We run electronics and programming courses for schools and colleges, and we want our own palm-sized quadcopter for them. Students will fly it in classrooms, program it and plug their own circuits into it.

1. Volume is 5,000 a year. Parts, assembly and test should cost no more than €25 each.
2. Ready to fly, it fits within 140 x 140 mm in plan, propellers turning, and 35 mm in height, to suit our storage trays.
3. It weighs no more than 45 g without an add-on.
4. It carries an add-on of up to 4 g at the front. With that on board and the battery half spent, it still has at least a tenth more thrust than its weight.
5. It hovers for at least 4 minutes on a charge with the 4 g add-on.
6. It levels itself and is steered from a phone over Wi-Fi at up to 20 m in an open hall.
7. It survives a fall of 1 m onto a hard floor, landing on one corner.
8. It is programmed and charged through a USB Micro-B lead.
9. It accepts our camera's flat ribbon: 24 ways, 0.5 mm pitch, 0.3 mm thick.
10. It accepts our sensor boards, which have two rows of eight 0.5 mm square pins at 2.0 mm pitch, the rows 24 mm apart.
11. A student can change a propeller or the battery without tools, and a teacher can cut all power by hand.
12. It is used in dry rooms only.

# The design

**What 45 g and a one-metre fall demand**

1. I budget 43 g ready to fly, so 47 g with the add-on. The rotors must lift 51.7 g at half charge to keep a tenth in hand.

2. The structural case is a fall on one corner. The craft pivots about that corner, so only part of its mass is stopped there. I take 15 N upward at one motor, an estimate to be tested. The add-on gets 4 N, which is 100 times its weight.

**One board as frame and controller**

3. A moulded frame carrying a separate controller is the obvious alternative. The 41 x 42 x 1.6 mm controller board weighs about 5 g (41 x 42 x 1.6 mm³ x 1.85 mg/mm³) either way. Extending it into four arms adds about 2 g. A moulded frame adds its own weight, a tool and fastenings. The cost aim settles it: one FR4 board is both.

4. The arms taper from about 7.5 mm at the deck to 5.4 mm. Each has a slot through which the motor's leads come up. The weakest section is at the slot's inner end, 30 mm from the centre, with 4.9 mm of width left. There 15 N x 25 mm / (4.9 x 1.6² / 6 mm³) = 179 MPa. Handbooks give FR4 at least 345 MPa along its weave, but the arms lie diagonally to it, where it is much weaker. So this isn't shown to hold: strips cut that way must be bent to breaking, then the craft needs a drop test, and the arms must be widened if they fall short.

5. A 1.0 mm board would save weight but has only (1.0/1.6)³, a quarter, of the stiffness. The battery's tray would then strike the floor in much gentler landings. I keep 1.6 mm.

**Four small rotors without gears**

6. Brushless motors last longer, but each needs a three-phase drive. A brushed coreless motor needs one transistor and a diode. At €25 the brushed motor wins, and brush wear is the price.

7. The motors sit on a 110 mm diagonal, 77.8 mm apart along each side. Propellers of 45 mm sweep a 123 mm square. Propellers of 55 mm would still fit, at 133 mm. Guards add 6 mm to either. For the same thrust the 55 mm propellers need 55/45 = 1.22 times the torque, and so about 1.5 times the winding heat. I stay at 45 mm.

8. Each propeller is estimated to give 18 g at 31,000 rpm for 0.75 mN m. The motor is 7 x 16 mm with a 1.2 ohm winding. At 3.7 V it draws 1.2 A and makes 1.2 x 0.68 = 0.82 mN m, only 9% more. Between two estimates that doesn't prove direct drive, so torque and thrust must be measured before motors are ordered. Two bronze bushes inside the motor carry the shaft.

9. Standing the motors on top of the board would make the craft 34.6 mm tall, with only 0.4 mm left for spread. They hang through it instead, 5 mm below its top face, and the craft stands 29.6 mm.

10. A nitrile rubber grommet holds each motor by friction and softens the vibration that reaches the gyroscope. Its wall is squeezed from 1.3 to 1.0 mm between can and board.

**Feet that also locate the motors**

11. Rubber alone could let a motor slide when a propeller is pressed on. A wedge of FR4 stands under each motor, soldered into two plated slots. Its upper edge stops the motor's end, and its tip is the foot. It is routed in the frame's own panel, so it needs no tool.

12. The feet reach 11 mm below the board and the battery's tray 8.6 mm, leaving 2.4 mm for the arms to spring. At an estimated 20 N for all four, they absorb 20 x 2.4 / 2 = 24 mJ. That stops the 23 g or so at the middle from about 0.1 m. In a harder landing the tray meets the floor and its walls stop the deck, not the battery's pouch.

**Battery size against hover time**

13. Hover takes about 2.5 A for the motors and 0.55 A for the electronics. With the add-on, the motors take 2.5 x (47/43)^1.5 = 2.9 A. Using 80% of 300 mAh gives 0.24 Ah / 3.4 A = 4.2 minutes.

14. A 200 mAh cell, though some 2.6 g lighter, would give about 3.0 minutes and fail. A 450 mAh cell would add about 4 g, taking the craft to 47 g, past its mass limit. I choose the 300 mAh cell, 6.5 x 20 x 30 mm.

15. The cell lies across the craft. Lengthways, its plug would end up under the camera tab or the antenna. It slides into a nylon tray past a catch that a fingernail releases. Foam presses it down and covers the soldered tails above it.

**Wi-Fi, wiring and add-ons**

16. The Wi-Fi module sits at the rear edge, antenna outward. The student sockets flank it at the required 24 mm spacing. USB faces right and the camera connector faces forward.

17. The add-on rides on a front tab, centred 41 mm ahead of the middle. Its 4.4 mm neck sees 4 N x 18 mm / (4.4 x 1.6² / 6 mm³) = about 38 MPa.

18. Each motor's leads run twisted along the arm to plated holes at its root. The battery lead is long enough to reach a blade, so for flight it goes round the left edge and through two hooks on the tray. Pulling its plug cuts the battery's power.

19. An 8 A fuse protects the motor supply, below the 9 A rating of cell and plug. Full thrust on a full cell takes an estimated 4.4 A, a little under four times 1.2 A because the supply sags below 3.7 V. All four starting from rest would take 9.3 A for a moment, so the firmware ramps the throttle.

**Guards round the propellers**

20. A bare blade could hurt a student, so a nylon ring goes round each propeller, 2 mm clear of its tips. It stops a touch from the side, not a finger put in from above. That hazard stays open: a grille has to be worked out, or you asked whether a hands-off rule will do. Four struts carry it under the blades. Two pegs hold it to lugs on the arm, since a guard fixed to the motor could pull it out of its grommet.

21. The guards and lugs weigh about 3 g, and the struts cost about 2% of the thrust. At 5 g they would leave 53/49 = 1.08 times the weight, and fail.

22. If the craft lands tilted more than about 47°, a guard strikes before the foot. It bends the arm's weakest section with a lever of about 45 mm instead of 25 mm. The arm then takes up at least as much energy for the same bending, so I expect no more than 15 x 25 / 45 = 8 N at that tilt. Edge-on the lever is only about 15 mm, so the same bending takes 15 x 25 / 15 = 25 N, and most of the craft's mass is stopped there. The fall brings 0.043 x 9.81 x 1 = 0.42 J. Taking even half of it within 25 N needs 2 x 210 / 25 = 17 mm of give. I don't see that in this arm and a ring 2 mm from the blade, so the guard must be redrawn to yield or come off first. Whether guard and pegs stand either landing has to be tested.

**How it is made at 5,000 a year**

- Board and legs: FR4, etched and routed in one panel. Inside corners of both outlines are at least 0.5 mm in radius for the router.
- Propellers: injection moulded nylon in two hands. Pips under the blades mark the clockwise one.
- Guards: injection moulded nylon. Two pegs on each are heat-staked under the board.
- Grommets: pressed nitrile rubber, with a split plate to form the groove.
- Tray: injection moulded nylon with 1° of draft. Three pegs are heat-staked over the board, so there are no screws.
- Foam: die cut from self-adhesive roll.
- Bought: motors in two directions of turning, cell with connector, battery plug and lead, solder sleeves, Wi-Fi module, sockets and small electronic parts.

**Assembly and service**

1. Reflow the small parts, module and connectors, then part the frame from its panel.
2. Solder the socket strips, battery lead and legs.
3. Stick on the foam, stake the tray and the guards, and snap in the grommets.
4. Push in the motors, leads first and one each side of the leg. Like hands go on each diagonal.
5. Solder the motor leads, load the firmware and run the motors bare.
6. Press on the propellers. The legs back up the motors.
7. Slide in the cell, hook up its lead, plug in and calibrate.

Propellers are meant to pull off by hand. A change of motor or guard needs a soldering iron.

**Check against the brief**

1. Cost: not costed. The shared board, brushed motors, panel-cut legs and absence of screws serve it. The guards add a mould and four mouldings.
2. Size: met ready to fly, 129 x 129 x 30 mm. When unplugged, the battery lead must be tucked in to fit the storage tray.
3. Mass: 43 g estimated; to be tested by weighing.
4. Add-on and thrust: to be tested. The add-on moves the balance 4 x 41 / 47 = 3.5 mm forward, so the front rotors work harder and limit the total. Of an estimated 59 g at half charge, the guards' struts take 1 g and 53 g is usable: 1.13 times the weight.
5. Hover: 4.2 minutes estimated; to be tested.
6. Levelling and 20 m range: to be tested. The arms leave less than the advised 15 mm of free space beside the antenna. If the range falls short, a module with an outside antenna must replace it.
7. Fall of 1 m: open. The guard must change for an edge-on landing; the rest is to be tested.
8. USB: the Micro-B socket is there; programming and charging are to be tested. The battery's plug, which stays in while charging, starts 5.6 mm to the side of the socket's centre line, so a bulky USB plug may touch it. Charging at 150 mA takes over two hours.
9. Camera ribbon: met, 24 ways at 0.5 mm for 0.3 mm flex.
10. Sensor boards: met, two rows of eight at 2.0 mm, 24 mm apart.
11. Battery change and cut-off by hand: met, by catch and plug. Propeller change: not shown. Its pull, about 10 N, must be checked against the grommet's grip on the motor. On the bench the USB lead must be pulled as well.
12. Dry rooms: met. The motors are unsealed.

Two more weak spots could hurt a student, so I don't accept them:

- No fuse protects a single stalled motor, so the firmware must cut it after a tumble. A student's program may not, so each motor needs its own electronic cut-off that no program can override. It costs a little thrust, of which only 1.3 g can be spared, and has to be tested on a start and on a stall at hover throttle, where a fuse sized for full thrust may not trip.
- The battery lead must be hooked up before every flight. Someone will forget, and the guards are open below, so it must be too short to reach a blade; where it then leaves the board has to be worked out.

Next:

1. Work out the cut-off's circuit and the lead's way off the board, and put both into the model below, which still lacks them. Each one holds up its release, as do the guard's redrawing and the choice between a grille and a hands-off rule.
2. Cost the changed craft, repeat its mass, thrust and hover sums, and drop it on a foot and on a guard, both tilted and edge-on.

design.py (build123d, millimetres) builds the pieces and their assembly, and ends with product, the parts list, where each made piece names the folder of its shop programs. Its other words: bodies: what moves as one, the first standing still; joins: how the copies of a body hold; joints: a tree, each at 0 in the pose drawn; cables: drawn only; order: each copy with the way it comes from, and how far; show: about six seconds of the product at work; set: formed after fitting; yearly: how many are made in a year; spec: the ratings, loads, sizes and flows of such a product; drives: what moves each axis; tools: tool points with their payload; balances: it walks, flies, swims or balances. Part 1 of 2:

FILE: design.py
"""Palm-sized quadcopter whose circuit board is its frame. The front (camera tab) is -y, its left is +x."""
import math

from build123d import *


# Rotors: name, bearing of the arm, hand (1 turns anticlockwise seen from above), bearing of the blades
ROTORS = [("front right", 225, 1, 19), ("rear right", 135, -1, 62), ("rear left", 45, 1, 63), ("front left", 315, -1, 173)]
DIAGONAL = 110
MOTOR_R = DIAGONAL / 2

# Frame board
BOARD_T = 1.6  # four copper layers
DECK_W, DECK_L = 41, 42
ROUTER_R = 0.5  # smallest inside corner of a routed outline
BLEND_R = 1
ARM_ROOT_R, ARM_ROOT_W, ARM_END_R, ARM_END_W = 20, 8, 48, 5.4
RING_D, RING_HOLE = 13.2, 9  # the hole under the grommet
TIP_R = 64.5
SLOT_R, SLOT_END_R, SLOT_ROOT_W, SLOT_END_W = 29, 44, 2.2, 1.9
SOCKET_IN, SOCKET_OUT, SOCKET_W = 6.1, 9.7, BOARD_T + 0.2  # plated slots for the leg's tabs, from the motor's axis; the outer one opens into the fork
NECK_W, PADDLE_W, PADDLE_Y = 4.4, 8.6, -46
EAR_W, EAR_X, EAR_Y = 3, 7.3, -32.4
BAR_W, BAR_L, BAR_Y = 2 * EAR_X + EAR_W, 3.8, -36
LUG_Y, LIP_Y = -22.4, -22.6

# Parts on the board (x, y of each footprint's origin)
MODULE_AT, MODULE_W, MODULE_L, MODULE_T = (0, 11.2), 15.4, 20, 0.8  # ESP32-S2-MINI-1
MODULE_MID, SHIELD_MID, SHIELD_W, SHIELD_H, SHIELD_T = -0.25, -2.4, 13, 1.6, 0.15
STRIP_X, STRIP_Y, STRIP_PITCH, STRIP_WAYS, STRIP_H = 12, 6.5, 2, 8, 4.3  # sockets for 0.5 square pins at 2.0 pitch
STRIP_MOUTH, STRIP_DEEP, STRIP_HOLE = 0.75, 4, 0.8
STRIP_TAIL = BOARD_T + 0.5  # clipped after soldering, so that they can't reach the cell's pouch
TAIL_W, TAIL_T, FORK_L, FORK_GAP = 0.5, 0.25, 3, 0.45
USB_AT, USB_TURN = (-18.1, -7), -90
USB_MOUTH_W, USB_MOUTH_H, USB_WALL, USB_BACK, USB_FRONT, USB_FLARE = 6.9, 1.85, 0.3, 1.55, -3.45, 0.5  # USB 2.0 Micro-B
USB_BEVEL, USB_WINDOW, USB_WINDOW_AT = 0.75, (0.8, 1.1), (2.1, -1)
USB_STAKE, USB_STAKE_PITCH = 0.7, 2
USB_TONGUE, USB_REAR_WALL = (5, 4.1, 0.6), 1.4
USB_LEGS = [(x * side, y, w, l) for x, y, w, l in ((3.5, -1.3, 0.5, 1.15), (2.5, 1.4, 0.85, 0.55)) for side in (-1, 1)]
RIBBON_AT, RIBBON_WAYS, RIBBON_PITCH, RIBBON_T = (0, -15.9), 24, 0.5, 0.3  # for a 24-way flex at 0.5 pitch
RIBBON_W, RIBBON_H, RIBBON_BACK, RIBBON_STEP, RIBBON_FRONT, RIBBON_LATCH_H = 16.1, 2, 1.2, -2.7, -4.4, 1.3
RIBBON_SLOT_W, RIBBON_SLOT_Z, RIBBON_SLOT_L = (RIBBON_WAYS + 1) * RIBBON_PITCH + 0.1, 0.5, 2
RIBBON_CHEEK, RIBBON_ANCHOR_L, RIBBON_ANCHOR_Y = 1, 1.8, -1.4
FINGER_W, FINGER_L, FINGER_TAIL = 0.2, 1.2, 0.9
SUPPLY_AT, SUPPLY_PITCH, SUPPLY_HOLE = (12.2, -6.3), 4.6, 1.1
LEAD_PAD_R, LEAD_PAD_V, LEAD_HOLE = 25.6, 1.3, 0.6  # the motors' leads end in plated holes at the arm roots

LEG_H, LEG_PROUD = 11, 1.3
LEG_IN, LEG_TAB, LEG_OUT, LEG_KNEE, LEG_FOOT = 5.7, 7.1, 9.1, 1.6, 1.2  # half widths and the knee's depth
LEG_HOLE, LEG_HOLES_Y = 0.5, (-1, 2)  # plated, below and above the arm: they rivet the lands of both faces together
DECK_Z = LEG_H + BOARD_T

# Grommet
GROMMET_D, GROMMET_H, GROMMET_CROWN_R, GROMMET_LIP_R = 13, 3.1, 2.1, 0.7
GROMMET_TIGHT = 0.3  # on the can, in the ring and across the board; the wall inside the ring is squeezed 23%
GROMMET_GROOVE, GROMMET_WAIST = BOARD_T - GROMMET_TIGHT, RING_HOLE + GROMMET_TIGHT
GROMMET_FOOT_D, GROMMET_FOOT_H, GROMMET_FOOT_R, GROMMET_LEAD_IN = 11.2, 2.5, 1.6, 0.3

# Motor, coreless 7 x 16; depths run down from the can's face. Sellers' lead colours differ, so each is ordered by its way of turning
CAN_D, CAN_L, CAN_EDGE_R, CAN_UP = 7, 16, 0.5, 11
CAN_RIM_R = 0.2  # rolled in over the end cap, it leads into the grommet
SHAFT_D, SHAFT_OUT = 0.8, 5
NOSE_D, NOSE_H = 5, 0.3
CAN_WALL, CAN_FACE = 0.3, 0.4
SLEEVE_D, SLEEVE_L, BUSH_D, BUSH_L, BUSH_PLAY = 2.2, 11.6, 1.6, 1.5, 0.04
MAGNET_D, MAGNET_TOP, MAGNET_L = 4.9, 1.2, 10
COIL_D, COIL_BORE, COIL_TOP = 6.1, 5.3, 1.4
WASHER_D, WASHER_T, END_PLAY = 1.8, 0.2, 0.05
CARRIER_TOP, CARRIER_T, CARRIER_BOSS_D = SLEEVE_L + END_PLAY + WASHER_T, 1.1, 1.2
COMMUTATOR_D, COMMUTATOR_L, COMMUTATOR_BARS, COMMUTATOR_GAP = 1.5, 1.8, 5, 0.08
CAP_H, CAP_WALL, CAP_FLOOR, POST_D, POST_R = 2.6, 0.5, 1.1, 0.9, 2.1
BRUSH_D, BRUSH_L, BRUSH_DEPTH = 0.2, 2.5, 14
LEAD_D, LEAD_V = 0.7, 1.5
TWIST_R, TWIST_V, TWIST_PITCH = 38, 1.9, 7  # each pair lies twisted on the rear rail of its arm

# Propeller; the blade plane is its z = 0. It is nylon, since polycarbonate won't fill a blade this thin
PROP_D, PROP_PITCH, PROP_UP = 45, 28, 15
HUB_D, HUB_TOP, HUB_BELOW, HUB_CROWN_R = 4, 2, 1.3, 0.8
STEM_D, STEM_END_D, STEM_BELOW = 3.2, 3, 3.1
PROP_BORE, PROP_GRIP, PROP_LEAD_IN = 0.9, SHAFT_D - 0.1, 0.3  # three lands crush on the shaft, and the corners between take what they shed
PIP_R, PIP_D, PIP_BELOW = 3.5, 1, 0.8  # a pip under each blade tells the clockwise hand, which goes on the motors with a white lead
BLADE_EDGE, BLADE_CREST = 0.3, 0.4  # edge thickness; the thickest line's share of the chord
BLADE_EASE_R = 6  # the twist eases off inside this radius
BLADE = [  # radius, leading edge, trailing edge, thickness
    (1, 1.5, -1.5, 1), (3.5, 2.1, -2.4, 1.1), (6, 2.6, -3.1, 1.1), (8.5, 3, -3.5, 1.1), (11, 3.3, -3.8, 1), (13.5, 3.5, -3.9, 1),
    (16, 3.6, -3.9, 0.9), (18.3, 3.4, -3.7, 0.9), (20.2, 2.9, -3.1, 0.8), (21.5, 2.1, -2.2, 0.7), (22.2, 1.3, -1.3, 0.5), (PROP_D / 2, 0.5, -0.5, 0.4)]

# Guard: a ring round each propeller, on struts from a hub that is heat-staked to two lugs beside the motor
GUARD_R, GUARD_WALL, GUARD_H = 24.5, 0.9, 2.4
GUARD_BORE, GUARD_HUB_D, GUARD_HUB_H, GUARD_LIFT = 13.7, 16.2, 2.5, 1.5  # the grommet goes in through the hub, which stands clear of the leg's tabs
GUARD_STRUT, GUARD_STRUT_W = [(7.4, 1.8), (24.9, 13.1), (24.9, 14.5), (7.4, 5.5)], 0.9  # radius, and height above the board's top
GUARD_POST_D, GUARD_PEG_V, GUARD_LUG_W, GUARD_LUG_L = 3, 7.7, 4, 18.8  # the lugs' length is over both

# Cell: it lies across the craft, 4.5 ahead of the antenna, with the connector on its head facing out under the right edge
CELL_W, CELL_L, CELL_T, CELL_HEAD, CELL_X, CELL_Y = 20, 30, 6.5, 4, -4, 2
CELL_LIP_W, CELL_LIP_T, CELL_CAP_T = 17, 1, 0.4
KEY_W, KEY_H, KEY_L, KEY_RIB, KEY_PLAY, KEY_NECK_H = 4.5, 4, 3.2, 1, 0.2, 3  # the cell's two-pole connector, 2.0 pitch, keyed
CONTACT_D, CONTACT_BACK, CELL_LEAD_D, CELL_TAB_Y = 1.4, 1, 1.2, 6
CELL_GAP = 1.3  # to the board; a cell that swells by a tenth still clears the sockets' tails
TAPE_X, TAPE_L, TAPE_T, TAPE_R = -2.5, 31, 1.5, 1.5  # foam that covers those tails and presses the cell on the tray's floor

# Cell tray, heat-staked under the board; the cell slides in from the right, over the catch on a tongue in the floor
TRAY_FLOOR, TRAY_WALL, TRAY_PLAY, TRAY_COVE = 0.8, 1.1, 0.2, 0.3
TRAY_DRAFT, TRAY_FLARE = 1, 15  # degrees
TRAY_BEARS = 10  # the walls bear on the board this far to each side, and stand clear of the solder joints beyond
TRAY_H = CELL_GAP + CELL_T + TRAY_FLOOR
TRAY_MOUTH, TRAY_END, TRAY_INSIDE = CELL_X - CELL_L / 2, CELL_X + CELL_L / 2 + TRAY_PLAY, CELL_W + 2 * TRAY_PLAY
PEGS = [(-13.8, -9.5), (-9.6, 17.6), (15, 1.4)]
PILLAR_D, PEG_D, PEG_HOLE, STAKE_D, STAKE_H = 2.6, 1.5, 1.7, 2.5, 0.8
TONGUE_Y, TONGUE_W, TONGUE_L, TONGUE_SLOT, CATCH_H, CATCH_L = 8.5, 4, 14, 1, 1.4, 3.5  # 0.9% strain to let the cell out
HOOK_X, HOOK_W, HOOK_ROOM, HOOK_MOUTH = (-8, 6), 3, 2.1, 1.6  # the pigtail is pressed in between the hooks' tips and the board

PLUG_AT, PLUG_TURN = (78.3, 4.6), -20
PLUG_W, PLUG_H, PLUG_L, GRIP_W, GRIP_H, GRIP_L = 6.8, 6.4, 4.4, 6.4, 4.2, 7
GRIP_PANEL, GRIP_PANEL_DEEP = (5, 2.2), 0.3
POLE_PITCH, POLE_D, POLE_L = 2, 1, 2.8
WIRE_D, SPLICE_D, SPLICE_L = 1.9, 2.2, 3
RED_RUN = [(14.8, -4.8, 15.8), (16.1, 1.4, 19.8), (18.7, 7.7, 20.7), (23.6, 13.8, 20), (30.3, 17.6, 18.7), (38.6, 19, 16), (45.7, 17.7, 12.4), (52.9, 14.6, 9.3), (58.5, 12.7, 7.7)]
BLACK_RUN = [(17.6, -2.6, 15.1), (18.1, 2.6, 18), (20.1, 7.8, 18.8), (24.3, 12.7, 18.2), (31.2, 16, 17)]
WHITE_RUN = [(46.2, 15.2, 14.6), (54.7, 12.7, 12.1), (63.5, 12.2, 9.6), (71.1, 9.8, 7.8)]
BLUE_RUN = [(70.9, 7.7, 6.5)]
RED_SPLICE, BLACK_SPLICE = ((64.1, 10.8, 7.4), (1, -0.4, 0)), ((38.8, 16.5, 16), (1, -0.1, -0.15))  # middle, direction
# For flight the pigtail goes round the left edge, through the hooks ahead of the cell, and turns back into the cell's connector, key down.

ON_FLOOR = (Align.CENTER, Align.CENTER, Align.MIN)
HANGING = (Align.CENTER, Align.CENTER, Align.MAX)


def on_arm(bearing, r, v=0.0, z=0.0):
    """The point r out along an arm and v to its left."""
    c, s = math.cos(math.radians(bearing)), math.sin(math.radians(bearing))
    return (r * c - v * s, r * s + v * c, z)


def front_side(bearing):
    """The sign of v on the side of an arm that faces the front: the plus lead's side."""
    return 1 if math.cos(math.radians(bearing)) < 0 else -1


def strip_ways():
    return [(k - (STRIP_WAYS - 1) / 2) * STRIP_PITCH for k in range(STRIP_WAYS)]


def frame_outline():
    """The routed shape of the frame: deck, four slotted arms with rings and tips, camera tab."""
    with BuildSketch() as arm:
        Polygon((ARM_ROOT_R, -ARM_ROOT_W / 2), (ARM_END_R, -ARM_END_W / 2), (TIP_R, -ARM_END_W / 2), (TIP_R, ARM_END_W / 2),
                (ARM_END_R, ARM_END_W / 2), (ARM_ROOT_R, ARM_ROOT_W / 2), align=None)
        fillet(arm.vertices().group_by(Axis.X)[-1], BLEND_R)
        with Locations((MOTOR_R, 0)):
            Circle(RING_D / 2)
            RectangleRounded(GUARD_LUG_W, GUARD_LUG_L, BLEND_R)  # the guard's lugs
        fillet(arm.vertices().filter_by(lambda v: abs(v.Y) > 1 and abs(math.hypot(v.X - MOTOR_R, v.Y) - RING_D / 2) < 0.01), BLEND_R)
    with BuildSketch() as openings:
        with Locations((MOTOR_R, 0)):
            Circle(RING_HOLE / 2)
        Polygon((SLOT_R, -SLOT_ROOT_W / 2), (SLOT_END_R, -SLOT_END_W / 2), (SLOT_END_R, SLOT_END_W / 2), (SLOT_R, SLOT_ROOT_W / 2), align=None)
        fillet(openings.vertices().group_by(Axis.X)[0], BLEND_R)
        fillet(openings.vertices().filter_by(lambda v: abs(v.X - SLOT_END_R) < 0.01), ROUTER_R)
    with BuildSketch() as outline:
        Rectangle(DECK_W, DECK_L)
        for _, bearing, _, _ in ROTORS:
            add(arm.sketch, rotation=bearing)
        fillet(outline.vertices().filter_by(lambda v: abs(abs(v.X) - DECK_W / 2) < 0.01 or abs(abs(v.Y) - DECK_L / 2) < 0.01), 2 * BLEND_R)
        Rectangle(NECK_W, -BAR_Y, align=(Align.CENTER, Align.MAX))
        Rectangle(2 * EAR_X, -LIP_Y, align=(Align.CENTER, Align.MAX))
        with Locations((0, PADDLE_Y)):
            RectangleRounded(PADDLE_W, BAR_Y + BAR_L / 2 - PADDLE_Y, ROUTER_R, align=(Align.CENTER, Align.MIN))
        with Locations((0, BAR_Y)):
            RectangleRounded(BAR_W, BAR_L, BLEND_R)
        for x in (-EAR_X, EAR_X):
            with Locations((x, (EAR_Y + BAR_Y) / 2)):
                SlotCenterToCenter(EAR_Y - BAR_Y, EAR_W, rotation=90)
            with Locations((x, LUG_Y + EAR_W / 2)):
                SlotCenterToCenter(EAR_W, EAR_W, rotation=90)
        inside_corners = [(NECK_W / 2, LIP_Y), (EAR_X - math.sqrt((EAR_W / 2) ** 2 - (LUG_Y - LIP_Y) ** 2), LIP_Y), (EAR_X + EAR_W / 2, -DECK_L / 2),
                          (NECK_W / 2, BAR_Y + BAR_L / 2), (EAR_X - EAR_W / 2, BAR_Y + BAR_L / 2), (PADDLE_W / 2, BAR_Y - BAR_L / 2)]
        fillet(outline.vertices().filter_by(lambda v: any(math.dist((abs(v.X), v.Y), c) < 0.01 for c in inside_corners)), ROUTER_R)
        for _, bearing, _, _ in ROTORS:
            add(openings.sketch.rotate(Axis.Z, bearing), mode=Mode.SUBTRACT)
    return outline.sketch


def leg_sockets():
    """Middle and length, along an arm, of its two plated slots. The edge is routed through the outer one."""
    return [((start + end) / 2, end - start) for start, end in ((MOTOR_R - SOCKET_OUT, MOTOR_R - SOCKET_IN), (MOTOR_R + SOCKET_IN, TIP_R + SOCKET_W / 2))]


def make_frame_board():
    outline = frame_outline()
    with BuildPart() as board:
        extrude(outline, BOARD_T)
        with BuildSketch():
            for _, bearing, _, _ in ROTORS:
                for r, length in leg_sockets():
                    with Locations(on_arm(bearing, r)):
                        SlotOverall(length, SOCKET_W, rotation=bearing)
        extrude(amount=BOARD_T, mode=Mode.SUBTRACT)
        with Locations(*PEGS):
            Hole(PEG_HOLE / 2)
        with Locations(*[on_arm(bearing, MOTOR_R, v) for _, bearing, _, _ in ROTORS for v in (-GUARD_PEG_V, GUARD_PEG_V)]):
            Hole(PEG_HOLE / 2)
        with Locations(*[(x, STRIP_Y + y) for x in (-STRIP_X, STRIP_X) for y in strip_ways()]):
            Hole(STRIP_HOLE / 2)
        with Locations(SUPPLY_AT, (SUPPLY_AT[0] + SUPPLY_PITCH, SUPPLY_AT[1])):
            Hole(SUPPLY_HOLE / 2)
        with Locations(*[on_arm(bearing, LEAD_PAD_R, v) for _, bearing, _, _ in ROTORS for v in (-LEAD_PAD_V, LEAD_PAD_V)]):
            Hole(LEAD_HOLE / 2)
        with BuildSketch(Location(USB_AT, USB_TURN)):
            for x, y, w, l in USB_LEGS:
                with Locations((x, y)):
                    SlotOverall(max(w, l), min(w, l), rotation=90 * (l > w))
        extrude(amount=BOARD_T, mode=Mode.SUBTRACT)
    return board.part


def leg_outline():
    """Two tabs stand in the arm's plated slots, the shoulders at y = 0 bear under the ring, and the motor's end stops on the seat between them."""
    top, seat = BOARD_T + LEG_PROUD, BOARD_T + CAN_UP - CAN_L
    half = [(LEG_FOOT, -LEG_H), (LEG_OUT, -LEG_KNEE), (LEG_OUT, top), (LEG_TAB, top), (LEG_TAB, 0), (LEG_IN, 0), (LEG_IN, -LEG_KNEE), (CAN_D / 2 + BLEND_R, seat)]
    with BuildSketch() as outline:
        Polygon(*half, *[(-x, y) for x, y in half[::-1]], align=None)
        fillet(outline.vertices().filter_by(lambda v: v.Y < -1), BLEND_R)
        fillet(outline.vertices().filter_by(lambda v: v.Y > 1 or abs(abs(v.X) - LEG_TAB) < 0.01), ROUTER_R)  # the round tab ends lead in
    return outline.sketch


def leg_holes():
    return [(side * (LEG_TAB + LEG_OUT) / 2, y) for side in (-1, 1) for y in LEG_HOLES_Y]


def make_leg():
    outline = leg_outline()
    with BuildPart() as leg:
        extrude(outline, BOARD_T)
        with Locations(*leg_holes()):
            Hole(LEG_HOLE / 2)
    return leg.part


def make_grommet():
    """The middle of the groove is z = 0."""
    bore, lip = (CAN_D - GROMMET_TIGHT) / 2, GROMMET_GROOVE / 2
    top, bottom = lip + GROMMET_H, -lip - GROMMET_FOOT_H
    with BuildPart() as grommet:
        with BuildSketch(Plane.XZ) as section:
            Polygon((bore, bottom), (GROMMET_FOOT_D / 2, bottom), (GROMMET_FOOT_D / 2, -lip), (GROMMET_WAIST / 2, -lip), (GROMMET_WAIST / 2, lip),
                    (GROMMET_D / 2, lip), (GROMMET_D / 2, top), (bore, top), align=None)
            for corner, r in (((GROMMET_D / 2, top), GROMMET_CROWN_R), ((GROMMET_D / 2, lip), GROMMET_LIP_R), ((GROMMET_FOOT_D / 2, bottom), GROMMET_FOOT_R)):
                fillet(section.vertices().sort_by_distance(corner)[0], r)
            chamfer(section.vertices().group_by(Axis.X)[0], GROMMET_LEAD_IN)
        revolve(axis=Axis.Z)
    return grommet.part


def blade_slope(r):
    """Rise over run of the blade's flat underside: one pitch a turn, eased toward the hub."""
    return PROP_PITCH / (2 * math.pi * math.hypot(r, BLADE_EASE_R))


def blade_section(r, lead, trail, thick):
    """A flat-bottomed aerofoil whose leading edge, toward +y, stands high."""
    def point(y, up):
        return (y, blade_slope(r) * y - BLADE_EDGE / 2 + up)
    with BuildSketch(Plane.YZ.offset(r)) as section:
        with BuildLine():
            Polyline(point(trail, BLADE_EDGE), point(trail, 0), point(lead, 0), point(lead, BLADE_EDGE))
            Spline(point(lead, BLADE_EDGE), point(lead - BLADE_CREST * (lead - trail), thick), point(trail, BLADE_EDGE))
        make_face()
    return section.sketch


def make_propeller_ccw():
    sections = [blade_section(*row) for row in BLADE]
    seat = CAN_UP + SHAFT_OUT - PROP_UP
    with BuildPart() as prop:
        blade = loft(sections)
        add(blade.rotate(Axis.Z, 180))
        with BuildSketch(Plane.XZ) as hub:
            Polygon((0, -STEM_BELOW), (STEM_END_D / 2, -STEM_BELOW), (STEM_D / 2, -HUB_BELOW - (HUB_D - STEM_D) / 2), (HUB_D / 2, -HUB_BELOW),
                    (HUB_D / 2, HUB_TOP), (0, HUB_TOP), align=None)
            fillet(hub.vertices().sort_by_distance((HUB_D / 2, HUB_TOP))[0], HUB_CROWN_R)
        revolve(axis=Axis.Z)
        with BuildSketch(Plane.XY.offset(-STEM_BELOW)):
            Circle(PROP_BORE / 2)
            RegularPolygon(PROP_GRIP / 2, 3, major_radius=False, mode=Mode.INTERSECT)
        extrude(amount=STEM_BELOW + seat, mode=Mode.SUBTRACT)  # the shaft's end stops on the floor
        with Locations((0, 0, -STEM_BELOW)):
            Cone(PROP_BORE / 2 + PROP_LEAD_IN, PROP_BORE / 2 - PROP_LEAD_IN, 2 * PROP_LEAD_IN, align=ON_FLOOR, mode=Mode.SUBTRACT)
    return prop.part


def make_propeller_cw():
    other_hand = make_propeller_ccw()
    with BuildPart() as prop:
        mirror(other_hand, Plane.XZ)
        with Locations((-PIP_R, 0, -PIP_BELOW), (PIP_R, 0, -PIP_BELOW)):
            Cylinder(PIP_D / 2, PIP_BELOW + BLADE_EDGE, align=ON_FLOOR)
    return prop.part


def make_guard(unstaked=0.0):
    """The board's top is z = 0 and the arm points to +x. With unstaked, the pegs stand so far out below the board, as moulded."""
    pegs = [(0, -GUARD_PEG_V), (0, GUARD_PEG_V)]
    low, high, lean = PROP_UP - GUARD_H / 2, PROP_UP + GUARD_H / 2, GUARD_H * math.tan(math.radians(TRAY_DRAFT))
    with BuildPart() as strut:
        with BuildSketch(Plane.XZ):
            Polygon(*GUARD_STRUT, align=None)
        extrude(amount=GUARD_STRUT_W / 2, both=True)
    with BuildPart() as guard:
        with Locations((0, 0, GUARD_LIFT)):
            Cylinder(GUARD_HUB_D / 2, GUARD_HUB_H, align=ON_FLOOR)
        with Locations(*pegs):
            Cylinder(GUARD_POST_D / 2, GUARD_LIFT + GUARD_HUB_H, align=ON_FLOOR)
        Hole(GUARD_BORE / 2)
        add([strut.part.rotate(Axis.Z, turn) for turn in (45, 135, 225, 315)])
        with BuildSketch(Plane.XZ):
            Polygon((GUARD_R, low), (GUARD_R + GUARD_WALL, low), (GUARD_R + GUARD_WALL - lean, high), (GUARD_R + lean, high), align=None)
        revolve(axis=Axis.Z)
        with Locations(*pegs):
            Cylinder(PEG_D / 2, BOARD_T + unstaked, align=HANGING)
        if unstaked:
            chamfer(guard.edges().group_by(Axis.Z)[0], PEG_HOLE - PEG_D)
        else:
            with Locations(*[(x, y, -BOARD_T) for x, y in pegs]):
                Cylinder(STAKE_D / 2, STAKE_H, align=HANGING)
            fillet(guard.edges().group_by(Axis.Z)[0], STAKE_H / 2)
    return guard.part


def make_cell_tape():
    with BuildPart() as tape:
        with BuildSketch():
            RectangleRounded(TAPE_L, CELL_W, TAPE_R)
        extrude(amount=TAPE_T)
    return tape.part


def make_cell_tray(unstaked=0.0):
    """The board's underside is z = 0. With unstaked, the pegs stand so far above the board, as moulded."""
    sole, floor = Plane.XY.offset(-TRAY_H), TRAY_FLOOR - TRAY_H
    front, rear = CELL_Y - TRAY_INSIDE / 2 - TRAY_WALL, CELL_Y + TRAY_INSIDE / 2 + TRAY_WALL
    from_corner = (Align.MIN, Align.MIN)
    with BuildPart() as tray:
        with BuildSketch(sole) as plan:
            with Locations((TRAY_MOUTH, front)):
                Rectangle(TRAY_END + TRAY_WALL - TRAY_MOUTH, rear - front, align=from_corner)
            fillet(plan.vertices().group_by(Axis.X)[-1], TRAY_WALL)
        extrude(amount=TRAY_H, taper=TRAY_DRAFT)
        with BuildSketch(sole):  # ribs out to the rear and left pillars
            with Locations((PEGS[1][0], rear - TRAY_WALL)):
                Rectangle(TRAY_WALL, PEGS[1][1] - rear + TRAY_WALL, align=(Align.CENTER, Align.MIN))
            with Locations((TRAY_END, PEGS[2][1])):
                Rectangle(PEGS[2][0] - TRAY_END, TRAY_WALL, align=(Align.MIN, Align.CENTER))
        extrude(amount=TRAY_H, taper=TRAY_DRAFT)
        with BuildSketch(Plane.XY.offset(floor)):  # the pocket, which flares at its mouth
            with Locations((TRAY_END, CELL_Y)):
                Rectangle(2 * CELL_L, TRAY_INSIDE, align=(Align.MAX, Align.CENTER))
            with Locations((TRAY_MOUTH, CELL_Y)):
                Trapezoid(TRAY_INSIDE + TRAY_WALL / 2, TRAY_WALL, 90 - TRAY_FLARE, rotation=-90, align=(Align.CENTER, Align.MIN))
        extrude(amount=TRAY_H, taper=-TRAY_DRAFT, mode=Mode.SUBTRACT)
        fillet(tray.edges().filter_by_position(Axis.Z, floor - 0.01, floor + 0.01).filter_by(lambda e: e.center().X > TRAY_MOUTH + 0.1), TRAY_COVE)
        with Locations(*[(side * (TRAY_BEARS + CELL_L / 2), CELL_Y) for side in (-1, 1)]):
            Box(CELL_L, 2 * CELL_W, CELL_GAP, align=HANGING, mode=Mode.SUBTRACT)
        with BuildSketch(sole):
            with Locations(*PEGS):
                Circle(PILLAR_D / 2)
        extrude(amount=TRAY_H, taper=TRAY_DRAFT)
        with BuildSketch(sole):  # each hook is a ledge with a finger on it
            with Locations(*[(x, front + TRAY_WALL / 2) for x in HOOK_X]):
                Rectangle(HOOK_W, HOOK_ROOM + TRAY_WALL, align=(Align.CENTER, Align.MAX))
        extrude(amount=TRAY_WALL)
        with BuildSketch(sole):
            with Locations(*[(x, front - HOOK_ROOM) for x in HOOK_X]):
                RectangleRounded(HOOK_W + TRAY_WALL, TRAY_WALL, TRAY_WALL / 3, align=(Align.CENTER, Align.MAX))
        extrude(amount=TRAY_H - HOOK_MOUTH, taper=TRAY_DRAFT)
        with BuildSketch(sole):
            with Locations(*[(TRAY_MOUTH, TONGUE_Y + side * (TONGUE_W + TONGUE_SLOT) / 2) for side in (-1, 1)]):
                SlotOverall(2 * TONGUE_L, TONGUE_SLOT)
        extrude(amount=TRAY_FLOOR, mode=Mode.SUBTRACT)
        with BuildSketch(Plane.XZ.offset(-TONGUE_Y)):  # the catch: a ramp going in, square against the plug's pull, and a ledge for a fingernail
            face = TRAY_MOUTH - TRAY_PLAY
            Polygon((face + TRAY_WALL, -TRAY_H), (face + TRAY_WALL, floor), (face, floor), (face, floor + CATCH_H), (face - TRAY_WALL / 2, floor + CATCH_H),
                    (face - CATCH_L, floor), (face - CATCH_L - TRAY_WALL, floor), (face - CATCH_L - TRAY_WALL, -TRAY_H), align=None)
        extrude(amount=TONGUE_W / 2, both=True)
        with Locations(*PEGS):
            Cylinder(PEG_D / 2, BOARD_T + unstaked, align=ON_FLOOR)
        if unstaked:
            chamfer(tray.edges().group_by(Axis.Z)[-1], PEG_HOLE - PEG_D)
        else:
            with Locations(*[(x, y, BOARD_T) for x, y in PEGS]):
                Cylinder(STAKE_D / 2, STAKE_H, align=ON_FLOOR)
            fillet(tray.edges().group_by(Axis.Z)[-1], STAKE_H / 2)
    return tray.part


# The bought motor; the can's face is z = 0
def tube(outside, bore, depth, length):
    with BuildPart() as part:
        with BuildSketch(Plane.XY.offset(-depth)):
            Circle(outside / 2)
            Circle(bore / 2, mode=Mode.SUBTRACT)
        extrude(amount=-length)
    return part.part


def make_motor_can():
    with BuildPart() as can:
        Cylinder(CAN_D / 2, CAN_L, align=HANGING)
        fillet(can.edges().sort_by(Axis.Z)[-1], CAN_EDGE_R)
        fillet(can.edges().sort_by(Axis.Z)[0], CAN_RIM_R)
        with Locations((0, 0, -CAN_FACE)):
            Cylinder(CAN_D / 2 - CAN_WALL, CAN_L, align=HANGING, mode=Mode.SUBTRACT)
        Hole(SLEEVE_D / 2)
    return can.part


def make_motor_sleeve():
    with BuildPart() as sleeve:
        Cylinder(NOSE_D / 2, NOSE_H, align=ON_FLOOR)
        Cylinder(SLEEVE_D / 2, SLEEVE_L, align=HANGING)
        Hole(BUSH_D / 2)
    return sleeve.part


def make_motor_bush():
    return tube(BUSH_D, SHAFT_D + BUSH_PLAY, 0, BUSH_L)


def make_motor_magnet():
    return tube(MAGNET_D, SLEEVE_D, MAGNET_TOP, MAGNET_L)


def make_motor_coil():
    return tube(COIL_D, COIL_BORE, COIL_TOP, CARRIER_TOP + CARRIER_T - COIL_TOP)


def make_motor_washer():
    return tube(WASHER_D, SHAFT_D, CARRIER_TOP - WASHER_T, WASHER_T)


def make_motor_hub():
    with BuildPart() as hub:
        with Locations((0, 0, -CARRIER_TOP)):
            Cylinder(COIL_BORE / 2, CARRIER_T, align=HANGING)
            Cylinder(CARRIER_BOSS_D / 2, CARRIER_T + COMMUTATOR_L, align=HANGING)
        Hole(SHAFT_D / 2, CAN_L)
    return hub.part


def make_motor_commutator():
    with BuildPart() as bars:
        with BuildSketch(Plane.XY.offset(-CARRIER_TOP - CARRIER_T)):
            Circle(COMMUTATOR_D / 2)
            Circle(CARRIER_BOSS_D / 2, mode=Mode.SUBTRACT)
            with PolarLocations(COMMUTATOR_D / 2, COMMUTATOR_BARS):
                Rectangle(COMMUTATOR_D / 2, COMMUTATOR_GAP, mode=Mode.SUBTRACT)
        extrude(amount=-COMMUTATOR_L)
    return bars.part


def make_motor_shaft():
    with BuildPart() as shaft:
        with Locations((0, 0, SHAFT_OUT)):
            Cylinder(SHAFT_D / 2, SHAFT_OUT + CAN_L - CAP_FLOOR - END_PLAY, align=HANGING)
        chamfer(shaft.edges().filter_by(GeomType.CIRCLE), 0.1)
    return shaft.part


def make_motor_brush():
    """A wire that stands in a post of the end cap and lies tangent to the commutator."""
    with BuildPart() as brush:
        with BuildSketch(Plane.XZ.offset(-POST_R)):
            with Locations(((COMMUTATOR_D + BRUSH_D) / 2, -BRUSH_DEPTH)):
                Circle(BRUSH_D / 2)
        extrude(amount=BRUSH_L)
    return brush.part


def make_motor_end_cap():
    brush, inside = make_motor_brush(), CAN_D / 2 - CAN_WALL
    with BuildPart() as cap:
        with Locations((0, 0, -CAN_L)):
            Cylinder(inside, CAP_H, align=ON_FLOOR)
        with Locations((0, 0, CAP_FLOOR - CAN_L)):
            Cylinder(inside - CAP_WALL, CAP_H, align=ON_FLOOR, mode=Mode.SUBTRACT)
        with Locations(*[(side * (COMMUTATOR_D + BRUSH_D) / 2, side * POST_R, -CAN_L) for side in (-1, 1)]):
            Cylinder(POST_D / 2 + BRUSH_D, CAP_H, align=ON_FLOOR)
        add([brush, brush.rotate(Axis.Z, 180)], mode=Mode.SUBTRACT)
        with Locations((0, LEAD_V, -CAN_L), (0, -LEAD_V, -CAN_L)):
            Cylinder(LEAD_D / 2, CAP_FLOOR / 2, align=ON_FLOOR, mode=Mode.SUBTRACT)
    return cap.part


# Bought parts on the board; its top is z = 0, and each origin is its footprint's
def make_radio_module():
    with BuildPart() as module:
        with Locations((0, MODULE_MID)):
            Box(MODULE_W, MODULE_L, MODULE_T, align=ON_FLOOR)
    return module.part


def make_radio_shield():
    with BuildPart() as shield:
        with BuildSketch(Plane.XY.offset(MODULE_T)):
            with Locations((0, SHIELD_MID)):
                RectangleRounded(SHIELD_W, SHIELD_W, 0.8)
        extrude(amount=SHIELD_H)
        fillet(shield.faces().sort_by(Axis.Z)[-1].edges(), 0.3)
        offset(amount=-SHIELD_T, openings=shield.faces().sort_by(Axis.Z)[0])
    return shield.part


def make_socket_strip():
    with BuildPart() as strip:
        Box(STRIP_PITCH, STRIP_WAYS * STRIP_PITCH, STRIP_H, align=ON_FLOOR)
        for mouth, depth, taper in ((STRIP_MOUTH, STRIP_DEEP, 0), (1.5 * STRIP_MOUTH, 0.3 * STRIP_MOUTH, 45)):
            with BuildSketch(Plane.XY.offset(STRIP_H)):
                with GridLocations(0, STRIP_PITCH, 1, STRIP_WAYS):
                    Rectangle(mouth, mouth)
            extrude(amount=-depth, taper=taper, mode=Mode.SUBTRACT)
        with GridLocations(0, STRIP_PITCH, 1, STRIP_WAYS):
            Box(TAIL_T, TAIL_W, STRIP_H, align=ON_FLOOR, mode=Mode.SUBTRACT)
    return strip.part


def make_socket_contact():
    """A fork that grips the pin, on a tail through the board."""
    with BuildPart() as contact:
        with BuildSketch(Plane.YZ):
            with Locations((0, -STRIP_TAIL)):
                Rectangle(TAIL_W, STRIP_TAIL + STRIP_H - STRIP_DEEP, align=(Align.CENTER, Align.MIN))
            with Locations((0, STRIP_H - STRIP_DEEP)):
                Rectangle(STRIP_MOUTH, FORK_L, align=(Align.CENTER, Align.MIN))
            with Locations((0, STRIP_H - STRIP_DEEP + FORK_L)):
                SlotCenterToCenter(2 * FORK_L - 1, FORK_GAP, rotation=90, mode=Mode.SUBTRACT)
        extrude(amount=TAIL_T / 2, both=True)
    return contact.part


def usb_section(y, wall):
    """The Micro-B mouth at y, grown by wall."""
    w, top, bottom, bevel = USB_MOUTH_W / 2 + wall, USB_WALL + USB_MOUTH_H + wall, USB_WALL - wall, USB_BEVEL
    with BuildSketch(Plane.XZ.offset(-y)) as section:
        Polygon((bevel - w, bottom), (w - bevel, bottom), (w, bottom + bevel), (w, top), (-w, top), (-w, bottom + bevel), align=None)
        fillet(section.vertices(), 0.2 + wall)
    return section.sketch


def make_usb_socket():
    outside, inside = usb_section(USB_BACK, USB_WALL), usb_section(USB_BACK, 0)
    top = 2 * USB_WALL + USB_MOUTH_H
    with BuildPart() as shell:
        extrude(outside, USB_BACK - USB_FRONT)
        with BuildSketch(Plane.YZ):  # the flared lip that leads the plug in
            Polygon((USB_FRONT, top - USB_WALL), (USB_FRONT, top), (USB_FRONT - USB_FLARE, top + USB_WALL), (USB_FRONT - USB_FLARE, top), align=None)
        extrude(amount=USB_MOUTH_W / 2 - USB_WALL, both=True)
        for x, y, _, _ in USB_LEGS:
            with Locations((x, y, 1)):
                Box(USB_WALL, USB_WALL, 2, align=HANGING)
        extrude(inside, USB_BACK - USB_FRONT, mode=Mode.SUBTRACT)
        with Locations(*[(side * USB_WINDOW_AT[0], USB_WINDOW_AT[1], top) for side in (-1, 1)]):  # for the plug's latches
            Box(*USB_WINDOW, 3 * USB_WALL, mode=Mode.SUBTRACT)
        with Locations((0, USB_BACK - USB_STAKE, top)):  # stakes that hold the insert
            with GridLocations(USB_STAKE_PITCH, 0, 3, 1):
                Box(USB_STAKE, USB_STAKE, USB_WALL, mode=Mode.SUBTRACT)
    return shell.part


def make_usb_tongue():
    inside = usb_section(USB_BACK, 0)
    with BuildPart() as tongue:
        extrude(inside, USB_REAR_WALL)
        with Locations((0, USB_BACK, USB_MOUTH_H - USB_WALL)):
            Box(*USB_TONGUE, align=(Align.CENTER, Align.MAX, Align.CENTER))
    return tongue.part


def make_ribbon_connector():
    with BuildPart() as housing:
        with Locations((0, RIBBON_BACK)):
            Box(RIBBON_W, RIBBON_BACK - RIBBON_STEP + RIBBON_CHEEK, RIBBON_H, align=(Align.CENTER, Align.MAX, Align.MIN))
        with Locations((0, RIBBON_STEP)):  # the latch lies between two cheeks
            Box(RIBBON_W - 2 * RIBBON_CHEEK, RIBBON_CHEEK, RIBBON_H, align=(Align.CENTER, Align.MAX, Align.MIN), mode=Mode.SUBTRACT)
        fillet(housing.edges().filter_by(Axis.Z).filter_by(lambda e: abs(e.center().X) > RIBBON_W / 2 - 0.01), 0.5)
        fillet(housing.faces().sort_by(Axis.Z)[-1].edges(), 0.3)
        with Locations((0, RIBBON_STEP, RIBBON_SLOT_Z)):
            Box(RIBBON_SLOT_W, RIBBON_SLOT_L, RIBBON_T, align=(Align.CENTER, Align.MIN, Align.MIN), mode=Mode.SUBTRACT)
    return housing.part


def make_ribbon_latch():
    with BuildPart() as latch:
        with Locations((0, RIBBON_STEP)):
            Box(RIBBON_W - 2 * RIBBON_CHEEK, RIBBON_STEP - RIBBON_FRONT, RIBBON_LATCH_H, align=(Align.CENTER, Align.MAX, Align.MIN))
        with Locations((0, RIBBON_STEP, RIBBON_SLOT_Z)):
            Box(RIBBON_SLOT_W, RIBBON_SLOT_L, RIBBON_T, align=(Align.CENTER, Align.MAX, Align.MIN), mode=Mode.SUBTRACT)
        with Locations((0, RIBBON_STEP, RIBBON_LATCH_H)):
            with GridLocations(RIBBON_PITCH, 0, RIBBON_WAYS, 1):
                Box(FINGER_W, FINGER_L, FINGER_W, align=(Align.CENTER, Align.MAX, Align.MAX), mode=Mode.SUBTRACT)
    return latch.part


def make_ribbon_contacts():
    with BuildPart() as contacts:
        with GridLocations(RIBBON_PITCH, 0, RIBBON_WAYS, 1):
            with Locations((0, RIBBON_STEP, RIBBON_LATCH_H)):
                Box(FINGER_W, FINGER_L, FINGER_W, align=(Align.CENTER, Align.MAX, Align.MAX))
            with Locations((0, RIBBON_BACK)):
                Box(FINGER_W, FINGER_TAIL, FINGER_W, align=(Align.CENTER, Align.MIN, Align.MIN))
        with Locations(*[(side * (RIBBON_W + FINGER_W) / 2, RIBBON_ANCHOR_Y) for side in (-1, 1)]):  # anchor plates at the ends
            Box(FINGER_W, RIBBON_ANCHOR_L, RIBBON_LATCH_H, align=ON_FLOOR)
    return contacts.part


# The bought cell; its upper face is z = 0 and its head points to -y
def make_cell():
    with BuildPart() as cell:
        with Locations((0, CELL_HEAD / 2)):
            Box(CELL_W, CELL_L - CELL_HEAD, CELL_T, align=HANGING)
        fillet(cell.edges().filter_by(Axis.Y), 0.3 * CELL_T)
        fillet(cell.faces().sort_by(Axis.Y)[-1].edges(), 0.1 * CELL_T)
        with Locations((0, CELL_HEAD - CELL_L / 2, CELL_CAP_T - CELL_T)):  # the sealed lip that the tabs come out of
            Box(CELL_LIP_W, CELL_HEAD - CELL_CAP_T, CELL_LIP_T, align=(Align.CENTER, Align.MAX, Align.MIN))
    return cell.part


def make_cell_head():
    """The hard cap over the pouch's lip; the connector stands in its face."""
    with BuildPart() as head:
        with Locations((0, (CELL_HEAD - CELL_L) / 2)):
            Box(CELL_W, CELL_HEAD, CELL_T, align=HANGING)
        fillet(head.edges().filter_by(Axis.Y), 0.5)
        with Locations((0, CELL_HEAD - CELL_L / 2, -CELL_CAP_T)):  # the protection board in this room isn't drawn
            Box(CELL_W - 2 * CELL_CAP_T, CELL_HEAD - CELL_CAP_T, CELL_T - 2 * CELL_CAP_T, align=(Align.CENTER, Align.MAX, Align.MAX), mode=Mode.SUBTRACT)
        with Locations((0, -CELL_L / 2, -CELL_T / 2)):
            Box(KEY_W, CELL_HEAD, KEY_NECK_H, mode=Mode.SUBTRACT)
    return head.part


def keyed_section(plane, play):
    with BuildSketch(plane) as section:
        Rectangle(KEY_W + play, KEY_H + play)
        with Locations((0, KEY_H / 2)):
            Rectangle(KEY_RIB + play, KEY_RIB + play)
    return section.sketch


def make_cell_connector():
    """Its nose points to +x, from the cap's face at x = 0."""
    section = keyed_section(Plane.YZ, 0)
    with BuildPart() as connector:
        extrude(section, KEY_L)
        chamfer(connector.faces().sort_by(Axis.X)[-1].edges().filter_by(Axis.Y), 0.3)
        Box(CELL_CAP_T, KEY_W, KEY_NECK_H, align=(Align.MAX, Align.CENTER, Align.CENTER))
        with Locations((-CELL_CAP_T, 0)):  # a flange behind the cap's face takes the plug's pull
            Box(CONTACT_BACK - CELL_CAP_T, 2 * KEY_W, KEY_NECK_H, align=(Align.MAX, Align.CENTER, Align.CENTER))
        with Locations(Plane.YZ.offset(KEY_L)):
            with GridLocations(POLE_PITCH, 0, 2, 1):
                Hole(CONTACT_D / 2, KEY_L + CONTACT_BACK)
    return connector.part


def make_cell_contact():
    """A socket for one of the plug's pins; it lies along x as the connector does."""
    with BuildPart() as contact:
        with BuildSketch(Plane.YZ.offset(-CONTACT_BACK)):
            Circle(CONTACT_D / 2)
        extrude(amount=CONTACT_BACK + POLE_L)
        with Locations(Plane.YZ.offset(POLE_L)):
            CounterSinkHole(POLE_D / 2, (POLE_D + CONTACT_D) / 4, POLE_L, 90)
    return contact.part


# The bought pigtail's plug; its mouth faces +x and the leads enter at x = 0, above the finger grip
def make_battery_plug():
    mouth = keyed_section(Plane.YZ.offset(PLUG_L).shift_origin((PLUG_L, 0, PLUG_H / 2)), KEY_PLAY)
    with BuildPart() as plug:
        Box(PLUG_L, PLUG_W, PLUG_H, align=(Align.MIN, Align.CENTER, Align.MIN))
        fillet(plug.edges(), 0.5)
        with BuildSketch(Plane.YZ.offset(-GRIP_L)):
            RectangleRounded(GRIP_W, GRIP_H, 0.5, align=(Align.CENTER, Align.MIN))
        extrude(amount=GRIP_L + PLUG_L / 2)
        fillet(plug.faces().sort_by(Axis.X)[0].edges(), 0.4)
        for side in (-1, 1):
            with BuildSketch(Plane.XZ.offset(side * GRIP_W / 2)):
                with Locations((-GRIP_L / 2, GRIP_H / 2)):
                    RectangleRounded(*GRIP_PANEL, 0.5)
            extrude(amount=-side * GRIP_PANEL_DEEP, taper=45, mode=Mode.SUBTRACT)
        extrude(mouth, -KEY_L, mode=Mode.SUBTRACT)
    return plug.part


def make_plug_pins():
    with BuildPart() as pins:
        with BuildSketch(Plane.YZ.offset(PLUG_L - KEY_L)):
            with Locations((-POLE_PITCH / 2, PLUG_H / 2), (POLE_PITCH / 2, PLUG_H / 2)):
                Circle(POLE_D / 2)
        extrude(amount=POLE_L)
    return pins.part


def make_splice():
    with BuildPart() as splice:
        Cylinder(SPLICE_D / 2, SPLICE_L)
        chamfer(splice.edges().filter_by(GeomType.CIRCLE), (SPLICE_D - WIRE_D) / 2)
    return splice.part


def at_motor(bearing, up, turn=None):
    """On a rotor's axis, up above the board's top."""
    return Location(on_arm(bearing, MOTOR_R, 0, DECK_Z + up), (0, 0, bearing if turn is None else turn))


def on_deck(at, turn=0):
    return Location((*at, DECK_Z), (0, 0, turn))

MOTORS = [at_motor(bearing, CAN_UP) for _, bearing, _, _ in ROTORS]
STRIPS = [on_deck((x, STRIP_Y)) for x in (-STRIP_X, STRIP_X)]
CELL_PLACE = Location((CELL_X, CELL_Y, LEG_H - CELL_GAP), (0, 0, -90))
CONNECTOR_PLACE = Location((TRAY_MOUTH, CELL_Y, LEG_H - CELL_GAP - CELL_T / 2), (0, 180, 0))
PLUG_PLACE = Location((*PLUG_AT, 0), (0, 0, PLUG_TURN))

if __name__ == "__main__":
    leg, grommet, ccw, cw, guard = make_leg(), make_grommet(), make_propeller_ccw(), make_propeller_cw(), make_guard()
    can, sleeve, bush, magnet, end_cap, brush = make_motor_can(), make_motor_sleeve(), make_motor_bush(), make_motor_magnet(), make_motor_end_cap(), make_motor_brush()
    shaft, coil, hub, commutator, washer = make_motor_shaft(), make_motor_coil(), make_motor_hub(), make_motor_commutator(), make_motor_washer()
    strip, contact, pole, splice = make_socket_strip(), make_socket_contact(), make_cell_contact(), make_splice()
    assembly = Compound(children=[
        Location((0, 0, LEG_H)) * make_frame_board(),  # Frame board-1
        *[at_motor(bearing, -BOARD_T) * Location((0, BOARD_T / 2, 0), (90, 0, 0)) * leg for _, bearing, _, _ in ROTORS],  # Leg
        *[at_motor(bearing, -BOARD_T / 2) * grommet for _, bearing, _, _ in ROTORS],  # Grommet
        *[at_motor(bearing, 0) * guard for _, bearing, _, _ in ROTORS],  # Guard
        *[place * can for place in MOTORS],  # Motor can
        *[place * sleeve for place in MOTORS],  # Motor sleeve
        *[place * Location((0, 0, z)) * bush for place in MOTORS for z in (NOSE_H, BUSH_L - SLEEVE_L)],  # Motor bush
        *[place * magnet for place in MOTORS],  # Motor magnet
        *[place * end_cap for place in MOTORS],  # Motor end cap
        *[place * Location((0, 0, 0), (0, 0, turn)) * brush for place in MOTORS for turn in (0, 180)],  # Motor brush
        *[place * shaft for place in MOTORS],  # Motor shaft
        *[place * coil for place in MOTORS],  # Motor coil
        *[place * hub for place in MOTORS],  # Motor hub
        *[place * commutator for place in MOTORS],  # Motor commutator
        *[place * washer for place in MOTORS],  # Motor washer
        *[at_motor(bearing, PROP_UP, turn) * ccw for _, bearing, hand, turn in ROTORS if hand > 0],  # Propeller CCW
        *[at_motor(bearing, PROP_UP, turn) * cw for _, bearing, hand, turn in ROTORS if hand < 0],  # Propeller CW
        on_deck(MODULE_AT) * make_radio_module(),  # Radio module-1
        on_deck(MODULE_AT) * make_radio_shield(),  # Radio shield-1
        *[place * strip for place in STRIPS],  # Socket strip
        *[place * Location((0, y, 0)) * contact for place in STRIPS for y in strip_ways()],  # Socket contact
        on_deck(USB_AT, USB_TURN) * make_usb_socket(),  # USB socket-1
        on_deck(USB_AT, USB_TURN) * make_usb_tongue(),  # USB tongue-1
        on_deck(RIBBON_AT) * make_ribbon_connector(),  # Ribbon connector-1
        on_deck(RIBBON_AT) * make_ribbon_latch(),  # Ribbon latch-1
        on_deck(RIBBON_AT) * make_ribbon_contacts(),  # Ribbon contacts-1
        Location((TAPE_X, CELL_Y, LEG_H - TAPE_T)) * make_cell_tape(),  # Cell tape-1
        Location((0, 0, LEG_H)) * make_cell_tray(),  # Cell tray-1
        CELL_PLACE * make_cell(),  # Cell-1
        CELL_PLACE * make_cell_head(),  # Cell head-1
        CONNECTOR_PLACE * make_cell_connector(),  # Cell connector-1
        *[CONNECTOR_PLACE * Location((0, side * POLE_PITCH / 2, 0)) * pole for side in (-1, 1)],  # Cell contact
        PLUG_PLACE * make_battery_plug(),  # Battery plug-1
        PLUG_PLACE * make_plug_pins(),  # Plug pins-1
        *[Location(Plane(middle, z_dir=way)) * splice for middle, way in (RED_SPLICE, BLACK_SPLICE)],  # Splice
    ])


def cable(finish, d, points, first, last):
    """A cable on the frame through these points; it leaves along first and arrives along last."""
    points = [Vector(p) for p in points]
    ways = [Vector(first), *((b - a).normalized() + (c - b).normalized() for a, b, c in zip(points, points[1:], points[2:])), Vector(last)]
    return {"d": d, "finish": finish, "through": [["frame", list(p), list(way.normalized())] for p, way in zip(points, ways)]}


def motor_lead(bearing, side, finish):
    """From the end cap in a slack turn under the grommet, up through the arm's slot, twisted with its mate along the arm, into its pad."""
    end, front, half = CAN_UP - CAN_L, front_side(bearing), 0.55 * LEAD_D
    slack = [(0, LEAD_V, end), (0.6, 2.9, end - 1.9), (0, 5.2, end - 1.5), (-3, 5.6, end - 0.4), (-6.3, 3.9, end + 0.9),
             (-9.8, 1.6, end + 1.7), (-12.3, half, -BOARD_T), (-14, half, 0.3)]
    run = [(MOTOR_R + u, side * v, z) for u, v, z in slack]
    twist = [(TWIST_R - k * TWIST_PITCH / 4, math.radians(90 * k)) for k in range(5)]
    run += [(r, side * half * math.cos(a) - front * TWIST_V, LEAD_D + 0.1 + side * half * math.sin(a)) for r, a in twist]
    run += [(LEAD_PAD_R + 2, side * 0.9 - front * 0.6, 2.1), (LEAD_PAD_R, side * LEAD_PAD_V, 0)]
    return cable(finish, LEAD_D, [on_arm(bearing, r, v, DECK_Z + z) for r, v, z in run], (0, 0, -1), (0, 0, -1))


def cell_lead(side, finish):
    """Inside the cap, from a tab on the pouch's lip to its socket."""
    x, y, z = CONNECTOR_PLACE.position
    tab = (x + CELL_HEAD / 2, y + side * CELL_TAB_Y, z - CELL_T / 2 + CELL_CAP_T + CELL_LIP_T)
    return cable(finish, CELL_LEAD_D, [tab, (x + 0.7 * CELL_HEAD, y + side * CELL_TAB_Y / 2, z), (x + CONTACT_BACK, y + side * POLE_PITCH / 2, z)], (0, 0, 1), (-1, 0, 0))


def pigtail(pole, run, splice, tail, finishes):
    """One conductor from its pad to the plug: the board's lead is spliced to the plug's."""
    middle, way = Vector(splice[0]), Vector(splice[1]).normalized()
    pad = (SUPPLY_AT[0] + pole * SUPPLY_PITCH, SUPPLY_AT[1], DECK_Z)
    entry = (PLUG_PLACE * Location((0, (pole - 0.5) * POLE_PITCH, (GRIP_H + PLUG_H) / 2))).position
    return [cable(finishes[0], WIRE_D, [pad, *run, middle - way * SPLICE_L / 2], Vector(run[0]) - Vector(pad), way),
            cable(finishes[1], WIRE_D, [middle + way * SPLICE_L / 2, *tail, entry], way, on_arm(PLUG_TURN, 1, 0, -0.4))]


MOTOR = ("coreless motor 7 x 16, shaft 0.8, 3.7 V, 50000 rpm, 1.2 A, 1.2 ohm, in pairs: seen from the shaft, "
         "one turns anticlockwise (red plus, blue minus) and one clockwise (white plus, black minus)")
MODULE = "Wi-Fi module ESP32-S2-MINI-1-N4R2, 3.3 V"
STRIP = "socket strip, 8 ways, 2.0 mm pitch, fork contacts"
USB = "USB Micro-B socket, Amphenol 10118194"
RIBBON = "FPC connector, 24 ways, 0.5 mm pitch"
CELL = "lithium polymer pouch cell 652030, 3.7 V, 300 mAh, 30 C, 60 C burst, with protection board and a keyed two-pole connector in its cap"
PLUG = "battery plug, two poles, 2.0 mm pitch, keyed, 9 A, 15 A burst, with leads"
CAMERA_AT = (0, (BAR_Y + PADDLE_Y) / 2, DECK_Z)
NUMBERS = range(1, len(ROTORS) + 1)
PROPS = [f"Propeller {'CCW' if hand > 0 else 'CW'}-{k // 2 + 1}" for k, (_, _, hand, _) in enumerate(ROTORS)]


def stator(n):
    return [*(f"Motor {part}-{n}" for part in ("can", "sleeve", "magnet", "end cap")), *(f"Motor {part}-{k}" for part in ("bush", "brush") for k in (2 * n - 1, 2 * n))]


def armature(n):
    return [f"Motor {part}-{n}" for part in ("shaft", "coil", "hub", "commutator", "washer")]


def socket(n):
    return [f"Socket strip-{n}", *(f"Socket contact-{(n - 1) * STRIP_WAYS + k + 1}" for k in range(STRIP_WAYS))]


def spin(*turns):
    """Each rotor so many turns on from rest, in its own hand."""
    return {name: 360 * n for (name, _, _, _), n in zip(ROTORS, turns)}


product = {
    "name": "PCB-frame mini quadcopter",
    "yearly": 5000,
    "pieces": {
        "Frame board": {"folder": "frame_board", "material": "FR4", "finish": "black plastic"},
        "Leg": {"folder": "leg", "material": "FR4", "finish": "black plastic"},
        "Grommet": {"folder": "grommet", "material": "rubber NBR", "finish": "black rubber"},
        "Propeller CCW": {"folder": "propeller_ccw", "material": "PA6", "finish": "#26282a plastic"},
        "Propeller CW": {"folder": "propeller_cw", "material": "PA6", "finish": "#26282a plastic"},
        "Guard": {"folder": "guard", "material": "PA6", "finish": "black plastic", "set": True},
        "Cell tape": {"folder": "cell_tape", "material": "foam", "finish": "black foam"},  # closed cells, self-adhesive on the board and skinned toward the cell
        "Cell tray": {"folder": "cell_tray", "material": "PA6", "finish": "black plastic", "set": True},
        "Motor can": {"bought": MOTOR, "material": "steel, nickel plated", "finish": "nickel", "grams": 0.9},
        "Motor sleeve": {"bought": MOTOR, "material": "steel", "finish": "blackened steel", "grams": 0.2},
        "Motor bush": {"bought": MOTOR, "material": "sintered bronze", "finish": "bronze", "grams": 0.015},
        "Motor magnet": {"bought": MOTOR, "material": "neodymium magnet", "finish": "nickel", "grams": 1.13},
        "Motor end cap": {"bought": MOTOR, "material": "PBT", "finish": "black plastic", "grams": 0.08},
        "Motor brush": {"bought": MOTOR, "material": "silver-palladium wire", "finish": "silver", "grams": 0.0008},
        "Motor shaft": {"bought": MOTOR, "material": "hardened stainless steel", "finish": "steel", "grams": 0.08},
        "Motor coil": {"bought": MOTOR, "material": "copper wire, self-bonding", "finish": "copper", "grams": 0.55},
        "Motor hub": {"bought": MOTOR, "material": "PPS resin", "finish": "white plastic", "grams": 0.04},
        "Motor commutator": {"bought": MOTOR, "material": "silver alloy", "finish": "gold", "grams": 0.01},
        "Motor washer": {"bought": MOTOR, "material": "PTFE", "finish": "white plastic", "grams": 0.001},
        "Radio module": {"bought": MODULE, "material": "FR4", "finish": "black plastic", "grams": 0.8},
        "Radio shield": {"bought": MODULE, "material": "nickel silver", "finish": "nickel", "grams": 0.3},
        "Socket strip": {"bought": STRIP, "material": "pbt, glass-filled", "finish": "black plastic", "grams": 0.16},
        "Socket contact": {"bought": STRIP, "material": "phosphor bronze, gold flash", "finish": "gold", "grams": 0.006},
        "USB socket": {"bought": USB, "material": "stainless steel", "finish": "nickel", "grams": 0.2},
        "USB tongue": {"bought": USB, "material": "LCP", "finish": "black plastic", "grams": 0.05},
        "Ribbon connector": {"bought": RIBBON, "material": "LCP", "finish": "white plastic", "grams": 0.2},
        "Ribbon latch": {"bought": RIBBON, "material": "PPS", "finish": "black plastic", "grams": 0.05},
        "Ribbon contacts": {"bought": RIBBON, "material": "phosphor bronze, tinned", "finish": "tin", "grams": 0.017},
        "Cell": {"bought": CELL, "material": "foil pouch, lithium polymer", "finish": "silver foil", "grams": 7.8},
        "Cell head": {"bought": CELL, "material": "circuit board in an ABS cap", "finish": "black plastic", "grams": 0.5},
        "Cell connector": {"bought": CELL, "material": "PA66", "finish": "white plastic", "grams": 0.1},
        "Cell contact": {"bought": CELL, "material": "phosphor bronze, tinned", "finish": "tin", "grams": 0.04},
        "Battery plug": {"bought": PLUG, "material": "PA66", "finish": "white plastic", "grams": 0.3},
        "Plug pins": {"bought": PLUG, "material": "brass, tinned", "finish": "tin", "grams": 0.037},
        "Splice": {"bought": "solder sleeve for 20 AWG wire", "material": "tinned copper in heat-shrink", "finish": "white plastic", "grams": 0.05},
    },
    "bodies": {"frame": ["Frame board-1"], **{f"{name} rotor": [*armature(n), PROPS[n - 1]] for n, (name, _, _, _) in zip(NUMBERS, ROTORS)}},
    "joins": [
        *[[part, "Frame board-1", "solder"] for part in ("Radio module-1", "USB socket-1", "Ribbon contacts-1", *socket(1)[1:], *socket(2)[1:])],
        *[[f"Leg-{n}", "Frame board-1", "solder"] for n in NUMBERS],  # solder fills the 0.1 between each tab's lands and its plated slot, and isn't drawn
        *[[f"Grommet-{n}", "Frame board-1", "snap"] for n in NUMBERS],
        *[[f"Motor can-{n}", f"Grommet-{n}", "press"] for n in NUMBERS],
        *[[PROPS[n - 1], f"Motor shaft-{n}", "press"] for n in NUMBERS],  # after creep about 10 N and 4 mN m, against 0.2 N and 1.2 mN m
        ["Cell tape-1", "Frame board-1", "glue"],
        ["Cell tray-1", "Frame board-1", "stake"],
        *[[f"Guard-{n}", "Frame board-1", "stake"] for n in NUMBERS],
        *[[part, "Cell tray-1", "snap"] for part in ("Cell-1", "Cell head-1")],  # the pouch rides over the catch, which rises behind the cap
        *[[part, "Cell head-1", "glue"] for part in ("Cell-1", "Cell connector-1")],  # by the cell's maker
        *[[f"Cell contact-{n}", "Cell connector-1", "press"] for n in (1, 2)],
    ],
    "joints": [{"name": name, "type": "hinge", "on": "frame", "moves": f"{name} rotor", "at": list(on_arm(bearing, MOTOR_R, 0, DECK_Z + CAN_UP)), "axis": [0, 0, hand]}
               for name, bearing, hand, _ in ROTORS],
